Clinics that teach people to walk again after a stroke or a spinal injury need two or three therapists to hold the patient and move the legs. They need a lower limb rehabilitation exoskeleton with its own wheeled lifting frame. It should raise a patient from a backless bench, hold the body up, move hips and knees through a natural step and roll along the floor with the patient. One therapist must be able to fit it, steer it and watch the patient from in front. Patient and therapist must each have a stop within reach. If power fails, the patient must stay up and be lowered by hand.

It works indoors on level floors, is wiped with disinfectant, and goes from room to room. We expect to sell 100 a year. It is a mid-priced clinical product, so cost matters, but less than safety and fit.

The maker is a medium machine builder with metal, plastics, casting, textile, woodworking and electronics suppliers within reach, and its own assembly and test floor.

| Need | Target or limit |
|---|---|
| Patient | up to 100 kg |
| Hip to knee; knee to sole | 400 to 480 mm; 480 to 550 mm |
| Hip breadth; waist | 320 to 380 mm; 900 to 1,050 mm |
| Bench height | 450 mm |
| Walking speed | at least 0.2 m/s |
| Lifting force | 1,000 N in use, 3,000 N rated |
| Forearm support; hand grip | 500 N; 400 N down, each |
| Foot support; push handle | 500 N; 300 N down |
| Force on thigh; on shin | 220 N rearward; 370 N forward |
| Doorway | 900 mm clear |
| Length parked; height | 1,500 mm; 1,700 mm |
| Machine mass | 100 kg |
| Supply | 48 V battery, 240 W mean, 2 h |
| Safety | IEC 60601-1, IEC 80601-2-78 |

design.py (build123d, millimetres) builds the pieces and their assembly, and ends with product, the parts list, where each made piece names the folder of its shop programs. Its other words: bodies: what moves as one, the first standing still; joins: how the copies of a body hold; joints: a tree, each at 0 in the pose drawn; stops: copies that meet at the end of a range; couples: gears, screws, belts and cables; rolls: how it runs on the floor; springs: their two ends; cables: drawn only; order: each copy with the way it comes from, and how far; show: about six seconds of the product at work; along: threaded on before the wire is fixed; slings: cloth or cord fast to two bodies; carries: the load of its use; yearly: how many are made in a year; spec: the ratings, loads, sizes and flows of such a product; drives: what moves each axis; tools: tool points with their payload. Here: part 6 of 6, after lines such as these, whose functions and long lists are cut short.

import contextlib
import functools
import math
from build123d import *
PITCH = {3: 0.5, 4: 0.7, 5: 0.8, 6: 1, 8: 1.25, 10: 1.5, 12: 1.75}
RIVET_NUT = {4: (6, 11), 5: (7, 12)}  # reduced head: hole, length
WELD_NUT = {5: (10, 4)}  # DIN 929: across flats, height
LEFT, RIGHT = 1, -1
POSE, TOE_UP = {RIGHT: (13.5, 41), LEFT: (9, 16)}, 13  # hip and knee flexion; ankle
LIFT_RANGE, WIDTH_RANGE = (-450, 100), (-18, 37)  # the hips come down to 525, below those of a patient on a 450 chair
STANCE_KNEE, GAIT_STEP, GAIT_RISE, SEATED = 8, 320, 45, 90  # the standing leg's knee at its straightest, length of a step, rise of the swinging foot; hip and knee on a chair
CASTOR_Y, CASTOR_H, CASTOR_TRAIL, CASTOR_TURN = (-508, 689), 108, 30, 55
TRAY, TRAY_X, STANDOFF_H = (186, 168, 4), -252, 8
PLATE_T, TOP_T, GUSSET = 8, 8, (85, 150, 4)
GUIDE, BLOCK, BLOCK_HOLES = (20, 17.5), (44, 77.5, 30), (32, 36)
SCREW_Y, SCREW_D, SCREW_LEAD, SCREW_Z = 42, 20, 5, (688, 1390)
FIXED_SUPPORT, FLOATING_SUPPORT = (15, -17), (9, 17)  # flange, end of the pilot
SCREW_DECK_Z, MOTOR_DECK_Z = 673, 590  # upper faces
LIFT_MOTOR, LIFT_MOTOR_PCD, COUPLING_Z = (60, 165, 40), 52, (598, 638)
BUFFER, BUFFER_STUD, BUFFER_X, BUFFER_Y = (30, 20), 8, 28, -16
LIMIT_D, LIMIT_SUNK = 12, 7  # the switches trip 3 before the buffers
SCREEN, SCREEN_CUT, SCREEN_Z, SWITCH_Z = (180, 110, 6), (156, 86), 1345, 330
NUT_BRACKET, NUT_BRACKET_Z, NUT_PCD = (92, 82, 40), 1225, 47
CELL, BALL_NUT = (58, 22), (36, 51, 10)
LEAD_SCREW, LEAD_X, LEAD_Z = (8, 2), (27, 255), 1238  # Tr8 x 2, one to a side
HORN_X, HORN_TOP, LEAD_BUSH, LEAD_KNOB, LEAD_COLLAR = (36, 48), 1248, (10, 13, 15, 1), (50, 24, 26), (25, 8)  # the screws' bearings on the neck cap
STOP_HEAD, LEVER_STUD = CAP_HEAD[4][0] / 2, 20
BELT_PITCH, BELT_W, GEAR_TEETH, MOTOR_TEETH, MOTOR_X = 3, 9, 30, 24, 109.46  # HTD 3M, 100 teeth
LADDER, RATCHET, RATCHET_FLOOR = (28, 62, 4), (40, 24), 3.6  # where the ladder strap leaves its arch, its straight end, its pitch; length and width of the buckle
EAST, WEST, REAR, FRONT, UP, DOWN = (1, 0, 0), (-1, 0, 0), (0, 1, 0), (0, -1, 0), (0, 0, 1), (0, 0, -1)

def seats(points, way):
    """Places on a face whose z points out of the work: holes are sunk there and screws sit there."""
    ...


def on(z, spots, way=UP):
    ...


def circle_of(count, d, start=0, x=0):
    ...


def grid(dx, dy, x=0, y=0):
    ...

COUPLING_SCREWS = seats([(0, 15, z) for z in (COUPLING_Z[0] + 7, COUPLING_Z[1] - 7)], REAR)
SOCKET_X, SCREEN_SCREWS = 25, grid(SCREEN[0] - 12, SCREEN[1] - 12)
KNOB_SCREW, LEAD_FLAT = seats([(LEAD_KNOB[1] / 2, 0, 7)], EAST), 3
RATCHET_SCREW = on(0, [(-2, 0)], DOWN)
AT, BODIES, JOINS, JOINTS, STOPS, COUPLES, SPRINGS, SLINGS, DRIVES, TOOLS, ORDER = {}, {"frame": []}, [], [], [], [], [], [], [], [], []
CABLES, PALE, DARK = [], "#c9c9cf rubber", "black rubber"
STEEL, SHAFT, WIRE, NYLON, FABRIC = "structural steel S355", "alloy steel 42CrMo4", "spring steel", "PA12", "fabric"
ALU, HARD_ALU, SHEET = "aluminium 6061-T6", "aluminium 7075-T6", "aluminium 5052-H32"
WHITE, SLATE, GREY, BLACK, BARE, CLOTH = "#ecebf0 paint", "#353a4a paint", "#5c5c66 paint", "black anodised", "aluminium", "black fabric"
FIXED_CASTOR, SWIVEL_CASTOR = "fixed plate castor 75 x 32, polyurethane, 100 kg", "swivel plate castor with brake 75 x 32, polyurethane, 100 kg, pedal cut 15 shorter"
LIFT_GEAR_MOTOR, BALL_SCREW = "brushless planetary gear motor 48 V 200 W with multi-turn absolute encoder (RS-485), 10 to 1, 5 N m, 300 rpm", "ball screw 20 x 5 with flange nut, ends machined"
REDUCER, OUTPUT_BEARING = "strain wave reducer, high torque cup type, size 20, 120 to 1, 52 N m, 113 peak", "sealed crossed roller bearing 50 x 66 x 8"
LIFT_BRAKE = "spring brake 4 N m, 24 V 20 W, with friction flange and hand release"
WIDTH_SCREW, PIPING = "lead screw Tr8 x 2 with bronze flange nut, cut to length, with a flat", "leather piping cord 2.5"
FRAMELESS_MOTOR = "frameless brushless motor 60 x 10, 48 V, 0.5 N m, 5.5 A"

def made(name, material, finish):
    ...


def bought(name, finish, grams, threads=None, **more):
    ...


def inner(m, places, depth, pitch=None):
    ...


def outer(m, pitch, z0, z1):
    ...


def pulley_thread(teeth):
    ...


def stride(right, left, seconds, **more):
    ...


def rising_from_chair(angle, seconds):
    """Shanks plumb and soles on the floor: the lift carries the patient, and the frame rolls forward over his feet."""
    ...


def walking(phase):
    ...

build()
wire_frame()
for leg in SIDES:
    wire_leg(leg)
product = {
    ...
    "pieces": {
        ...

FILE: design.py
        **made("Groin strap", FABRIC, CLOTH),
        **made("Sleeve collar", NYLON, "black plastic"),
        **made("Arm beam", ALU, WHITE),
        **made("Beam packer", SHEET, BARE),
        **made("Pad board", "plywood", "plywood"),
        **made("Pad foam", "foam", "foam"),
        **made("Pad cover", "leather", "#a9a7a6 leather"),
        **made("Grip post", ALU, BARE),
        **made("Grip head", NYLON, "black plastic"),
        **made("Head collar", NYLON, "black plastic"),
        **made("Screen housing", NYLON, WHITE),
        **made("Side arm gusset", STEEL, WHITE),
        **made("Belt lining", "foam", CLOTH),
        **made("Belt pad", "foam", CLOTH),
        **made("Belt fastener", FABRIC, CLOTH),
        **made("Pad fastener", FABRIC, CLOTH),
        **made("Groin pad", "foam", CLOTH),
        **made("Thigh wrap binding", FABRIC, CLOTH),
        **made("Shank wrap binding", FABRIC, CLOTH),
        **made("Shank strap", FABRIC, CLOTH),
        **made("Shank buckle strap", FABRIC, CLOTH),
        "Fixed castor": bought(FIXED_CASTOR, "zinc steel", 260),
        "Front wheel": bought(FIXED_CASTOR, "#1c4fb4 plastic", 130),
        "Swivel castor": bought(SWIVEL_CASTOR, "zinc steel", 130),
        "Castor fork": bought(SWIVEL_CASTOR, "blackened steel", 270),
        "Rear wheel": bought(SWIVEL_CASTOR, "#1c4fb4 plastic", 130),
        "Braking resistor": bought("braking resistor 33 ohm 100 W, aluminium clad, with thermal cut-out", BARE, 115),
        "Guide rail": bought("profile rail size 20, 800 long", "steel", 1770),
        "Guide block": bought("square runner block for profile rail size 20", "steel", 300, inner(5, seats([(x, -BLOCK[2], z) for x, z in grid(*BLOCK_HOLES)], FRONT), 7)),
        "Buffer": bought("rubber buffer 30 x 20, 70 Shore A, steel faced, with M8 stud", "black rubber", 34, outer(BUFFER_STUD, PITCH[BUFFER_STUD], 0, -PLATE_T), material="rubber"),
        "Limit switch": bought("inductive switch M12, 24 V, 10 mm on all metals, NPN, normally closed", "steel", 25, outer(LIMIT_D, 1, 0, -22)),
        "Lift motor": bought(LIFT_GEAR_MOTOR, "black paint", 1900, inner(5, on(0, circle_of(4, LIFT_MOTOR_PCD)), 12)),
        "Lift motor shaft": bought(LIFT_GEAR_MOTOR, "steel", 42),
        "Coupling": bought("jaw coupling 30 x 40, bores 12 and 12, 7 N m", BARE, 60, inner(4, COUPLING_SCREWS, 9)),
        "Ball screw": bought(BALL_SCREW, "steel", 1830, outer(15, 1, SCREW_DECK_Z + FIXED_SUPPORT[1], SCREW_Z[0] - 44)),
        "Ball nut": bought(BALL_SCREW, "steel", 340),
        "Fixed support": bought("ball screw support bearing FK15", "blackened steel", 330),
        "Fixed support bearing": bought("ball screw support bearing FK15", "steel", 45),
        "Bearing nut": bought("bearing lock nut M15x1 with set screw", "blackened steel", 18, inner(15, on(8, [(0, 0)]), 8, 1)),
        "Load cell": bought("through-hole load cell 5 kN, with amplifier, 0 to 3 V", "stainless steel", 330, inner(6, on(0, circle_of(4, NUT_PCD, 45), DOWN) + on(CELL[1], circle_of(4, NUT_PCD)), 12)),
        "Floating support": bought("ball screw support bearing FF15", "blackened steel", 190),
        "Floating support bearing": bought("ball screw support bearing FF15", "steel", 12),
        "Lift brake": bought(LIFT_BRAKE, "blackened steel", 1083),
        "Lift brake rotor": bought(LIFT_BRAKE, "steel", 80),
        "Battery": bought("lithium battery pack 48 V 10 Ah with protection board, thermistor and 30 A fuse; charge lead with its own 5 A fuse and blocking diode", "#23448c plastic", 3100),
        "Standoff": bought("hexagon standoff M3 x 8, male and female", "brass", 1.5, outer(3, PITCH[3], 0, -3) + inner(3, on(STANDOFF_H, [(0, 0)]), 6)),
        "Board foot": bought("hexagon spacer M3 x 5, female", "white plastic", 0.2, inner(3, on(0, [(0, 0)]), 5), material="PA6"),
        "Contactor": bought("DC contactor 60 V 40 A, coil 24 V 3 W", "black plastic", 130),
        "Precharge resistor": bought("precharge resistor 22 ohm 25 W, aluminium clad", BARE, 14),
        "Converter": bought("DC converter 48 V to 24 V 3 A", BARE, 80),
        "Fuse holder": bought("blade fuse holder with a 3 A fuse, 58 V", "black plastic", 10, material="PA6"),
        "Front pleats lower": bought("pleated slot cover 80 wide, 700 drawn out", CLOTH, 45, material=FABRIC),
        "Front pleats upper": bought("pleated slot cover 80 wide, 700 drawn out", CLOTH, 45, material=FABRIC),
        "Side pleats lower": bought("pleated slot cover 88 wide, 800 drawn out", CLOTH, 42, material=FABRIC),
        "Side pleats upper": bought("pleated slot cover 88 wide, 700 drawn out", CLOTH, 37, material=FABRIC),
        "Panel computer": bought("7 inch touch panel computer 24 V 10 W with CAN, 30 deep", "black plastic", 450, inner(3, on(0, SCREEN_SCREWS, DOWN), SCREEN[2] - 0.8)),
        "Main switch": bought("main switch 22 mm, latching, 60 V 30 A", "steel", 45, outer(22, 1, 0, -14)),
        "Charging socket": bought("GX16 charging socket, 3 pins, 5 A", "chrome", 12, outer(16, 1, 0, -9)),
        "Socket cap": bought("rubber cap for a GX16 socket", "black rubber", 1, material="rubber"),
        "Emergency stop": bought("emergency stop 22 mm, mushroom 40, two opening contacts, 24 V 6 A", "#c0281e plastic", 60, outer(22, 1, 0, -14)),
        "Stop button": bought("flush stop button 16 mm, latching, opening contact, 24 V 2 A, with JST PH 2 socket", "black plastic", 12, outer(16, 1, 0, -9)),
        "Panel nut 22": bought("panel nut M22x1", "zinc steel", 5, inner(22, on(3, [(0, 0)]), 3, 1)),
        "Panel nut 16": bought("panel nut M16x1", "zinc steel", 3, inner(16, on(3, [(0, 0)]), 3, 1)),
        "Crossbeam plug": bought("ribbed tube plug 50 x 50", "black plastic", 12, material="LDPE"),
        "Arm beam plug": bought("ribbed tube plug 60 x 30", "black plastic", 9, material="LDPE"),
        "Rivet nut M4": bought("blind rivet nut M4, reduced head, sheet 0.5-3", "zinc steel", 1.1, inner(4, on(0, [(0, 0)], DOWN), RIVET_NUT[4][1])),
        "Weld nut M5": bought("hexagon weld nut DIN 929 M5, unplated", WHITE, 1.7, inner(5, on(0, [(0, 0)], DOWN), WELD_NUT[5][1]), material="mild steel S235"),
        "Rivet nut M5": bought("blind rivet nut M5, reduced head, sheet 0.5-3", "zinc steel", 1.6, inner(5, on(0, [(0, 0)], DOWN), RIVET_NUT[5][1])),
        "Arm cable bushing": bought("ribbed cable bushing for a 12 mm hole", "black plastic", 0.5, material="PA6"),
        "Handle plug": bought("ribbed tube plug 50 x 25", "white plastic", 6, material="LDPE"),
        "Cable bushing": bought("ribbed cable bushing for a 22 mm hole", "black plastic", 1.5, material="PA6"),
        "Brake key": bought("parallel key DIN 6885 A 5 x 5 x 16", "steel", 3),
        "Stop pin": bought("hardened dowel pin 4 m6 x 12, steel, ISO 8734", "steel", 1.2),
        "Friction shim": bought("diamond-coated friction shim for a size 20 flexspline", "steel", 0.4),
        "Bearing shim": bought("shim ring 50 x 54, picked from 0.2 to 0.3", "steel", 0.5),
        "Wave washer 13": bought("wave washer 10 x 12.6, 15 N at 0.8 high, 1.5 free", "steel", 0.07, material=WIRE, flexible=True),
        "Wave washer 19": bought("wave washer 15.3 x 18.6, 25 N at 1 high, 2 free", "steel", 0.17, material=WIRE, flexible=True),
        "Drag pad": bought("rubber pad 8 x 4, 50 Shore A", "black rubber", 0.2, material="rubber"),
        "Cable clip": bought("self-adhesive cable clamp for a 6 mm cable", "black plastic", 1, material="PA6"),
        "Edge grommet": bought("rubber edge grommet for an 80 x 85 opening", "black rubber", 8, material="rubber"),
        "Neck grommet": bought("slit square rubber grommet 10 x 9, for a 6 mm cable", "black rubber", 0.6, material="rubber"),
        "Hole plug": bought("ribbed hole plug 20", "white plastic", 1.5, material="LDPE"),
        "Clamp lever": bought("clamping lever M8 x 20", "black paint", 70, outer(8, PITCH[8], 0, -LEVER_STUD)),
        "Lead screw": bought(WIDTH_SCREW, "stainless steel", 72),
        "Lead nut": bought(WIDTH_SCREW, "brass", 12),
        "Lead screw bush": bought("flanged polymer bush 8 x 10 x 13", "black plastic", 0.7, material="acetal (POM)"),
        "Width knob": bought("star knob 50, bore 8, with cross thread M4", "black plastic", 32, inner(4, KNOB_SCREW, (LEAD_KNOB[1] - LEAD_SCREW[0]) / 2)),
        "Clamp collar": bought("slit clamp collar 8 x 25 x 8, with its screw", "blackened steel", 26),
        "Encoder ring": bought("magnet ring 54 x 60 x 4 with absolute track", "#3b3029 plastic", 10),
        "Encoder reader": bought("absolute encoder read head, 17 bit, RS-485, 5 V", "black plastic", 8),
        "Encoder magnet": {"bought": "MAGNET 6x2.5"},
        "Output bearing outer ring": bought(OUTPUT_BEARING, "steel", 45),
        "Output bearing inner ring": bought(OUTPUT_BEARING, "steel", 39),
        "Bearing 686 outer ring": {"bought": "BEARING 686"},
        "Bearing 686 inner ring": {"bought": "BEARING 686"},
        "Bearing 6800 outer ring": {"bought": "BEARING 6800"},
        "Bearing 6800 inner ring": {"bought": "BEARING 6800"},
        "Flexspline": bought(REDUCER, "steel", 56),
        "Circular spline": bought(REDUCER, "steel", 130),
        "Wave generator": bought(REDUCER, "steel", 84),
        "Wave generator key": bought("parallel key DIN 6885 A 3 x 3 x 8", "steel", 0.5),
        "Stator": bought(FRAMELESS_MOTOR, "copper", 140),
        "Rotor": bought(FRAMELESS_MOTOR, "steel", 54),
        "Gear pulley": bought("timing pulley HTD 3M, 30 teeth, for a 9 mm belt, bore 8", BARE, 16, pulley_thread(GEAR_TEETH)),
        "Motor pulley": bought("timing pulley HTD 3M, 24 teeth, for a 9 mm belt, bore 8", BARE, 10, pulley_thread(MOTOR_TEETH)),
        "Timing belt": bought("timing belt HTD 300-3M-9", "black rubber", 7, material="rubber"),
        "Ankle bush": bought("flanged steel-backed PTFE bush 12 x 14 x 7, 250 MPa", "steel", 3.4),
        "Sole sensor": bought("force sensing pad 20 mm, 500 N", "#2b2b30 plastic", 1),
        "Ladder strap": bought("toothed ladder strap 18 x 210", "black plastic", 10, material="PA6"),
        "Ratchet buckle": bought("ratchet buckle for an 18 mm ladder strap", "black plastic", 14, inner(4, RATCHET_SCREW, RATCHET_FLOOR), material="PA6"),
        "Latch pin": bought("ball lock pin 6 x 60 with knob, stainless, 22 kN in double shear", "blackened steel", 32),
        "Cuff buckle": bought("side release buckle with adjuster, for 38 mm webbing", "black plastic", 20, material="acetal (POM)"),
        "Belt buckle": bought("side release buckle with adjuster, for 50 mm webbing, 2 kN", "black plastic", 40, material="acetal (POM)"),
        "Triangle ring": bought("triangle ring for 15 mm webbing", "black plastic", 1, material="acetal (POM)"),
        "Webbing keeper": bought("keeper for 50 mm webbing", "#b9b9c2 plastic", 5, material="PC"),
        "Groin buckle": bought("frame buckle for 45 mm webbing", "black plastic", 6, material="PA6-GF30"),
        "Snap hook": bought("steel snap hook with adjuster for 38 mm webbing, 5 kN", "zinc steel", 55),
        "Grip": bought("rubber handle grip, 22.2 bore, 94 long", "black rubber", 48, material="rubber"),
        "End piping": bought(PIPING, "#a9a7a6 leather", 1, material="leather"),
        "Side piping": bought(PIPING, "#a9a7a6 leather", 3, material="leather"),
        **{name: {"bought": name} for name in AT if name.split()[0].isupper()}},
    "bodies": BODIES, "joins": JOINS, "joints": JOINTS, "stops": STOPS, "couples": COUPLES, "springs": SPRINGS, "slings": SLINGS,
    # With a limp 100 kg patient a step asks up to 40 N m of the hip, and his whole weight on one foot up to 49 of the knee. He sits down and rises with his soles on the floor
    # and his weight on the lift. A leg raised level asks 92 N m, for the few seconds of an exercise; the controller lowers it before the motor runs hot.
    "drives": DRIVES, "tools": TOOLS, "order": ORDER,
    "carries": [{"on": ["Belt bracket-1", "Belt bracket-2"], "newtons": 1000}, {"on": ["Back plate-1"], "newtons": 500}],
    "rolls": {"along": [0, -1, 0], "wheels": [["right front wheel", "Front wheel-1"], ["left front wheel", "Front wheel-2"], ["right rear wheel", "Rear wheel-1"], ["left rear wheel", "Rear wheel-2"]]},
    # 48 V: battery, 10 Ah, 30 A fuse; main switch; two contactors in series; safety board, which feeds three bus cables, each with a 12 A fuse,
    #   two 8.5 A contacts to a pole, CAN and 24 V. The return runs straight from the board to the battery, and is common to all rails; the other cables hold both leads.
    #   Precharge: 22 ohm lie across the second contactor. The safety board closes the first, which charges the bus's 1200 uF with 2.5 A at most (26 ms, 1.8 J),
    #   and the second when the bus has reached 95%, with under 20 A; it opens the first again if that takes 0.3 s, and refuses to start on a bus that a stuck contact keeps charged.
    #   Right and left bus: hip driver, then knee driver. Each driver runs its motor (5.5 A, 15 A peak), reads the magnet on the rotor
    #   and the absolute ring; the knee driver also reads the sole sensors (its second bus plug, and the hip's sensor plug, stay spare).
    #   Third bus: lift driver, for the 200 W motor, its multi-turn absolute encoder, which needs no homing, and the load cell.
    #   The safety board switches the braking resistor (33 ohm, 90 W at most, with its cut-out) across the bus, behind a 3 A fuse.
    #   The charging socket has the pack's own lead, with a 5 A fuse and a diode, so that its pins are dead.
    # 24 V: converter, 3 A, behind its own 3 A fuse ahead of the contactors: safety board, panel computer (with CAN), limit switches, the drivers' logic.
    #   Emergency stop and the stop buttons of both grips lie in series in the feed of both contactor coils and of the
    #   lift's spring brake. The lift then holds; the drivers stay awake and short their windings, so that a raised leg sinks at about 7 degrees a second.
    #   With a flat battery a falling leg's motor wakes its driver through the bus, and the brake's lever lowers the patient.
    "cables": CABLES,
    "show": [stride(*2 * [(SEATED, SEATED, 0)], 0.6, **{"right castor": CASTOR_TURN, "left castor": -CASTOR_TURN}), rising_from_chair(SEATED, 0.9),
             *({**rising_from_chair(angle, 0.2), "steady": True} for angle in range(SEATED - 15, 0, -15)), *({**walking(phase), "steady": True} for phase in range(2, 19)),
             {"move": {"lift": 0}, "seconds": 0.4}, stride((*POSE[RIGHT], TOE_UP), (*POSE[LEFT], TOE_UP), 0.5)],
    "spec": {"grams": 79000, "volts": 48, "watts": 240, "run_hours": 2,  # the mass is an estimate
             "loads": [{"on": "Pad board-1", "newtons": 500, "way": DOWN}, {"on": "Grip post-1", "newtons": 400, "way": DOWN}, {"on": "Sole plate-1", "newtons": 500, "way": DOWN},
                       {"on": "Thigh plate-1", "newtons": 220, "way": REAR}, {"on": "Shin plate-1", "newtons": 370, "way": FRONT}, {"on": "Push bar-1", "newtons": 300, "way": DOWN}],
             "work": [{"drive": "lift", "by": "motor", "out": "lift", "travel": LIFT_RANGE[1] - LIFT_RANGE[0], "newtons": 1000, "rated": 3000}]},
}
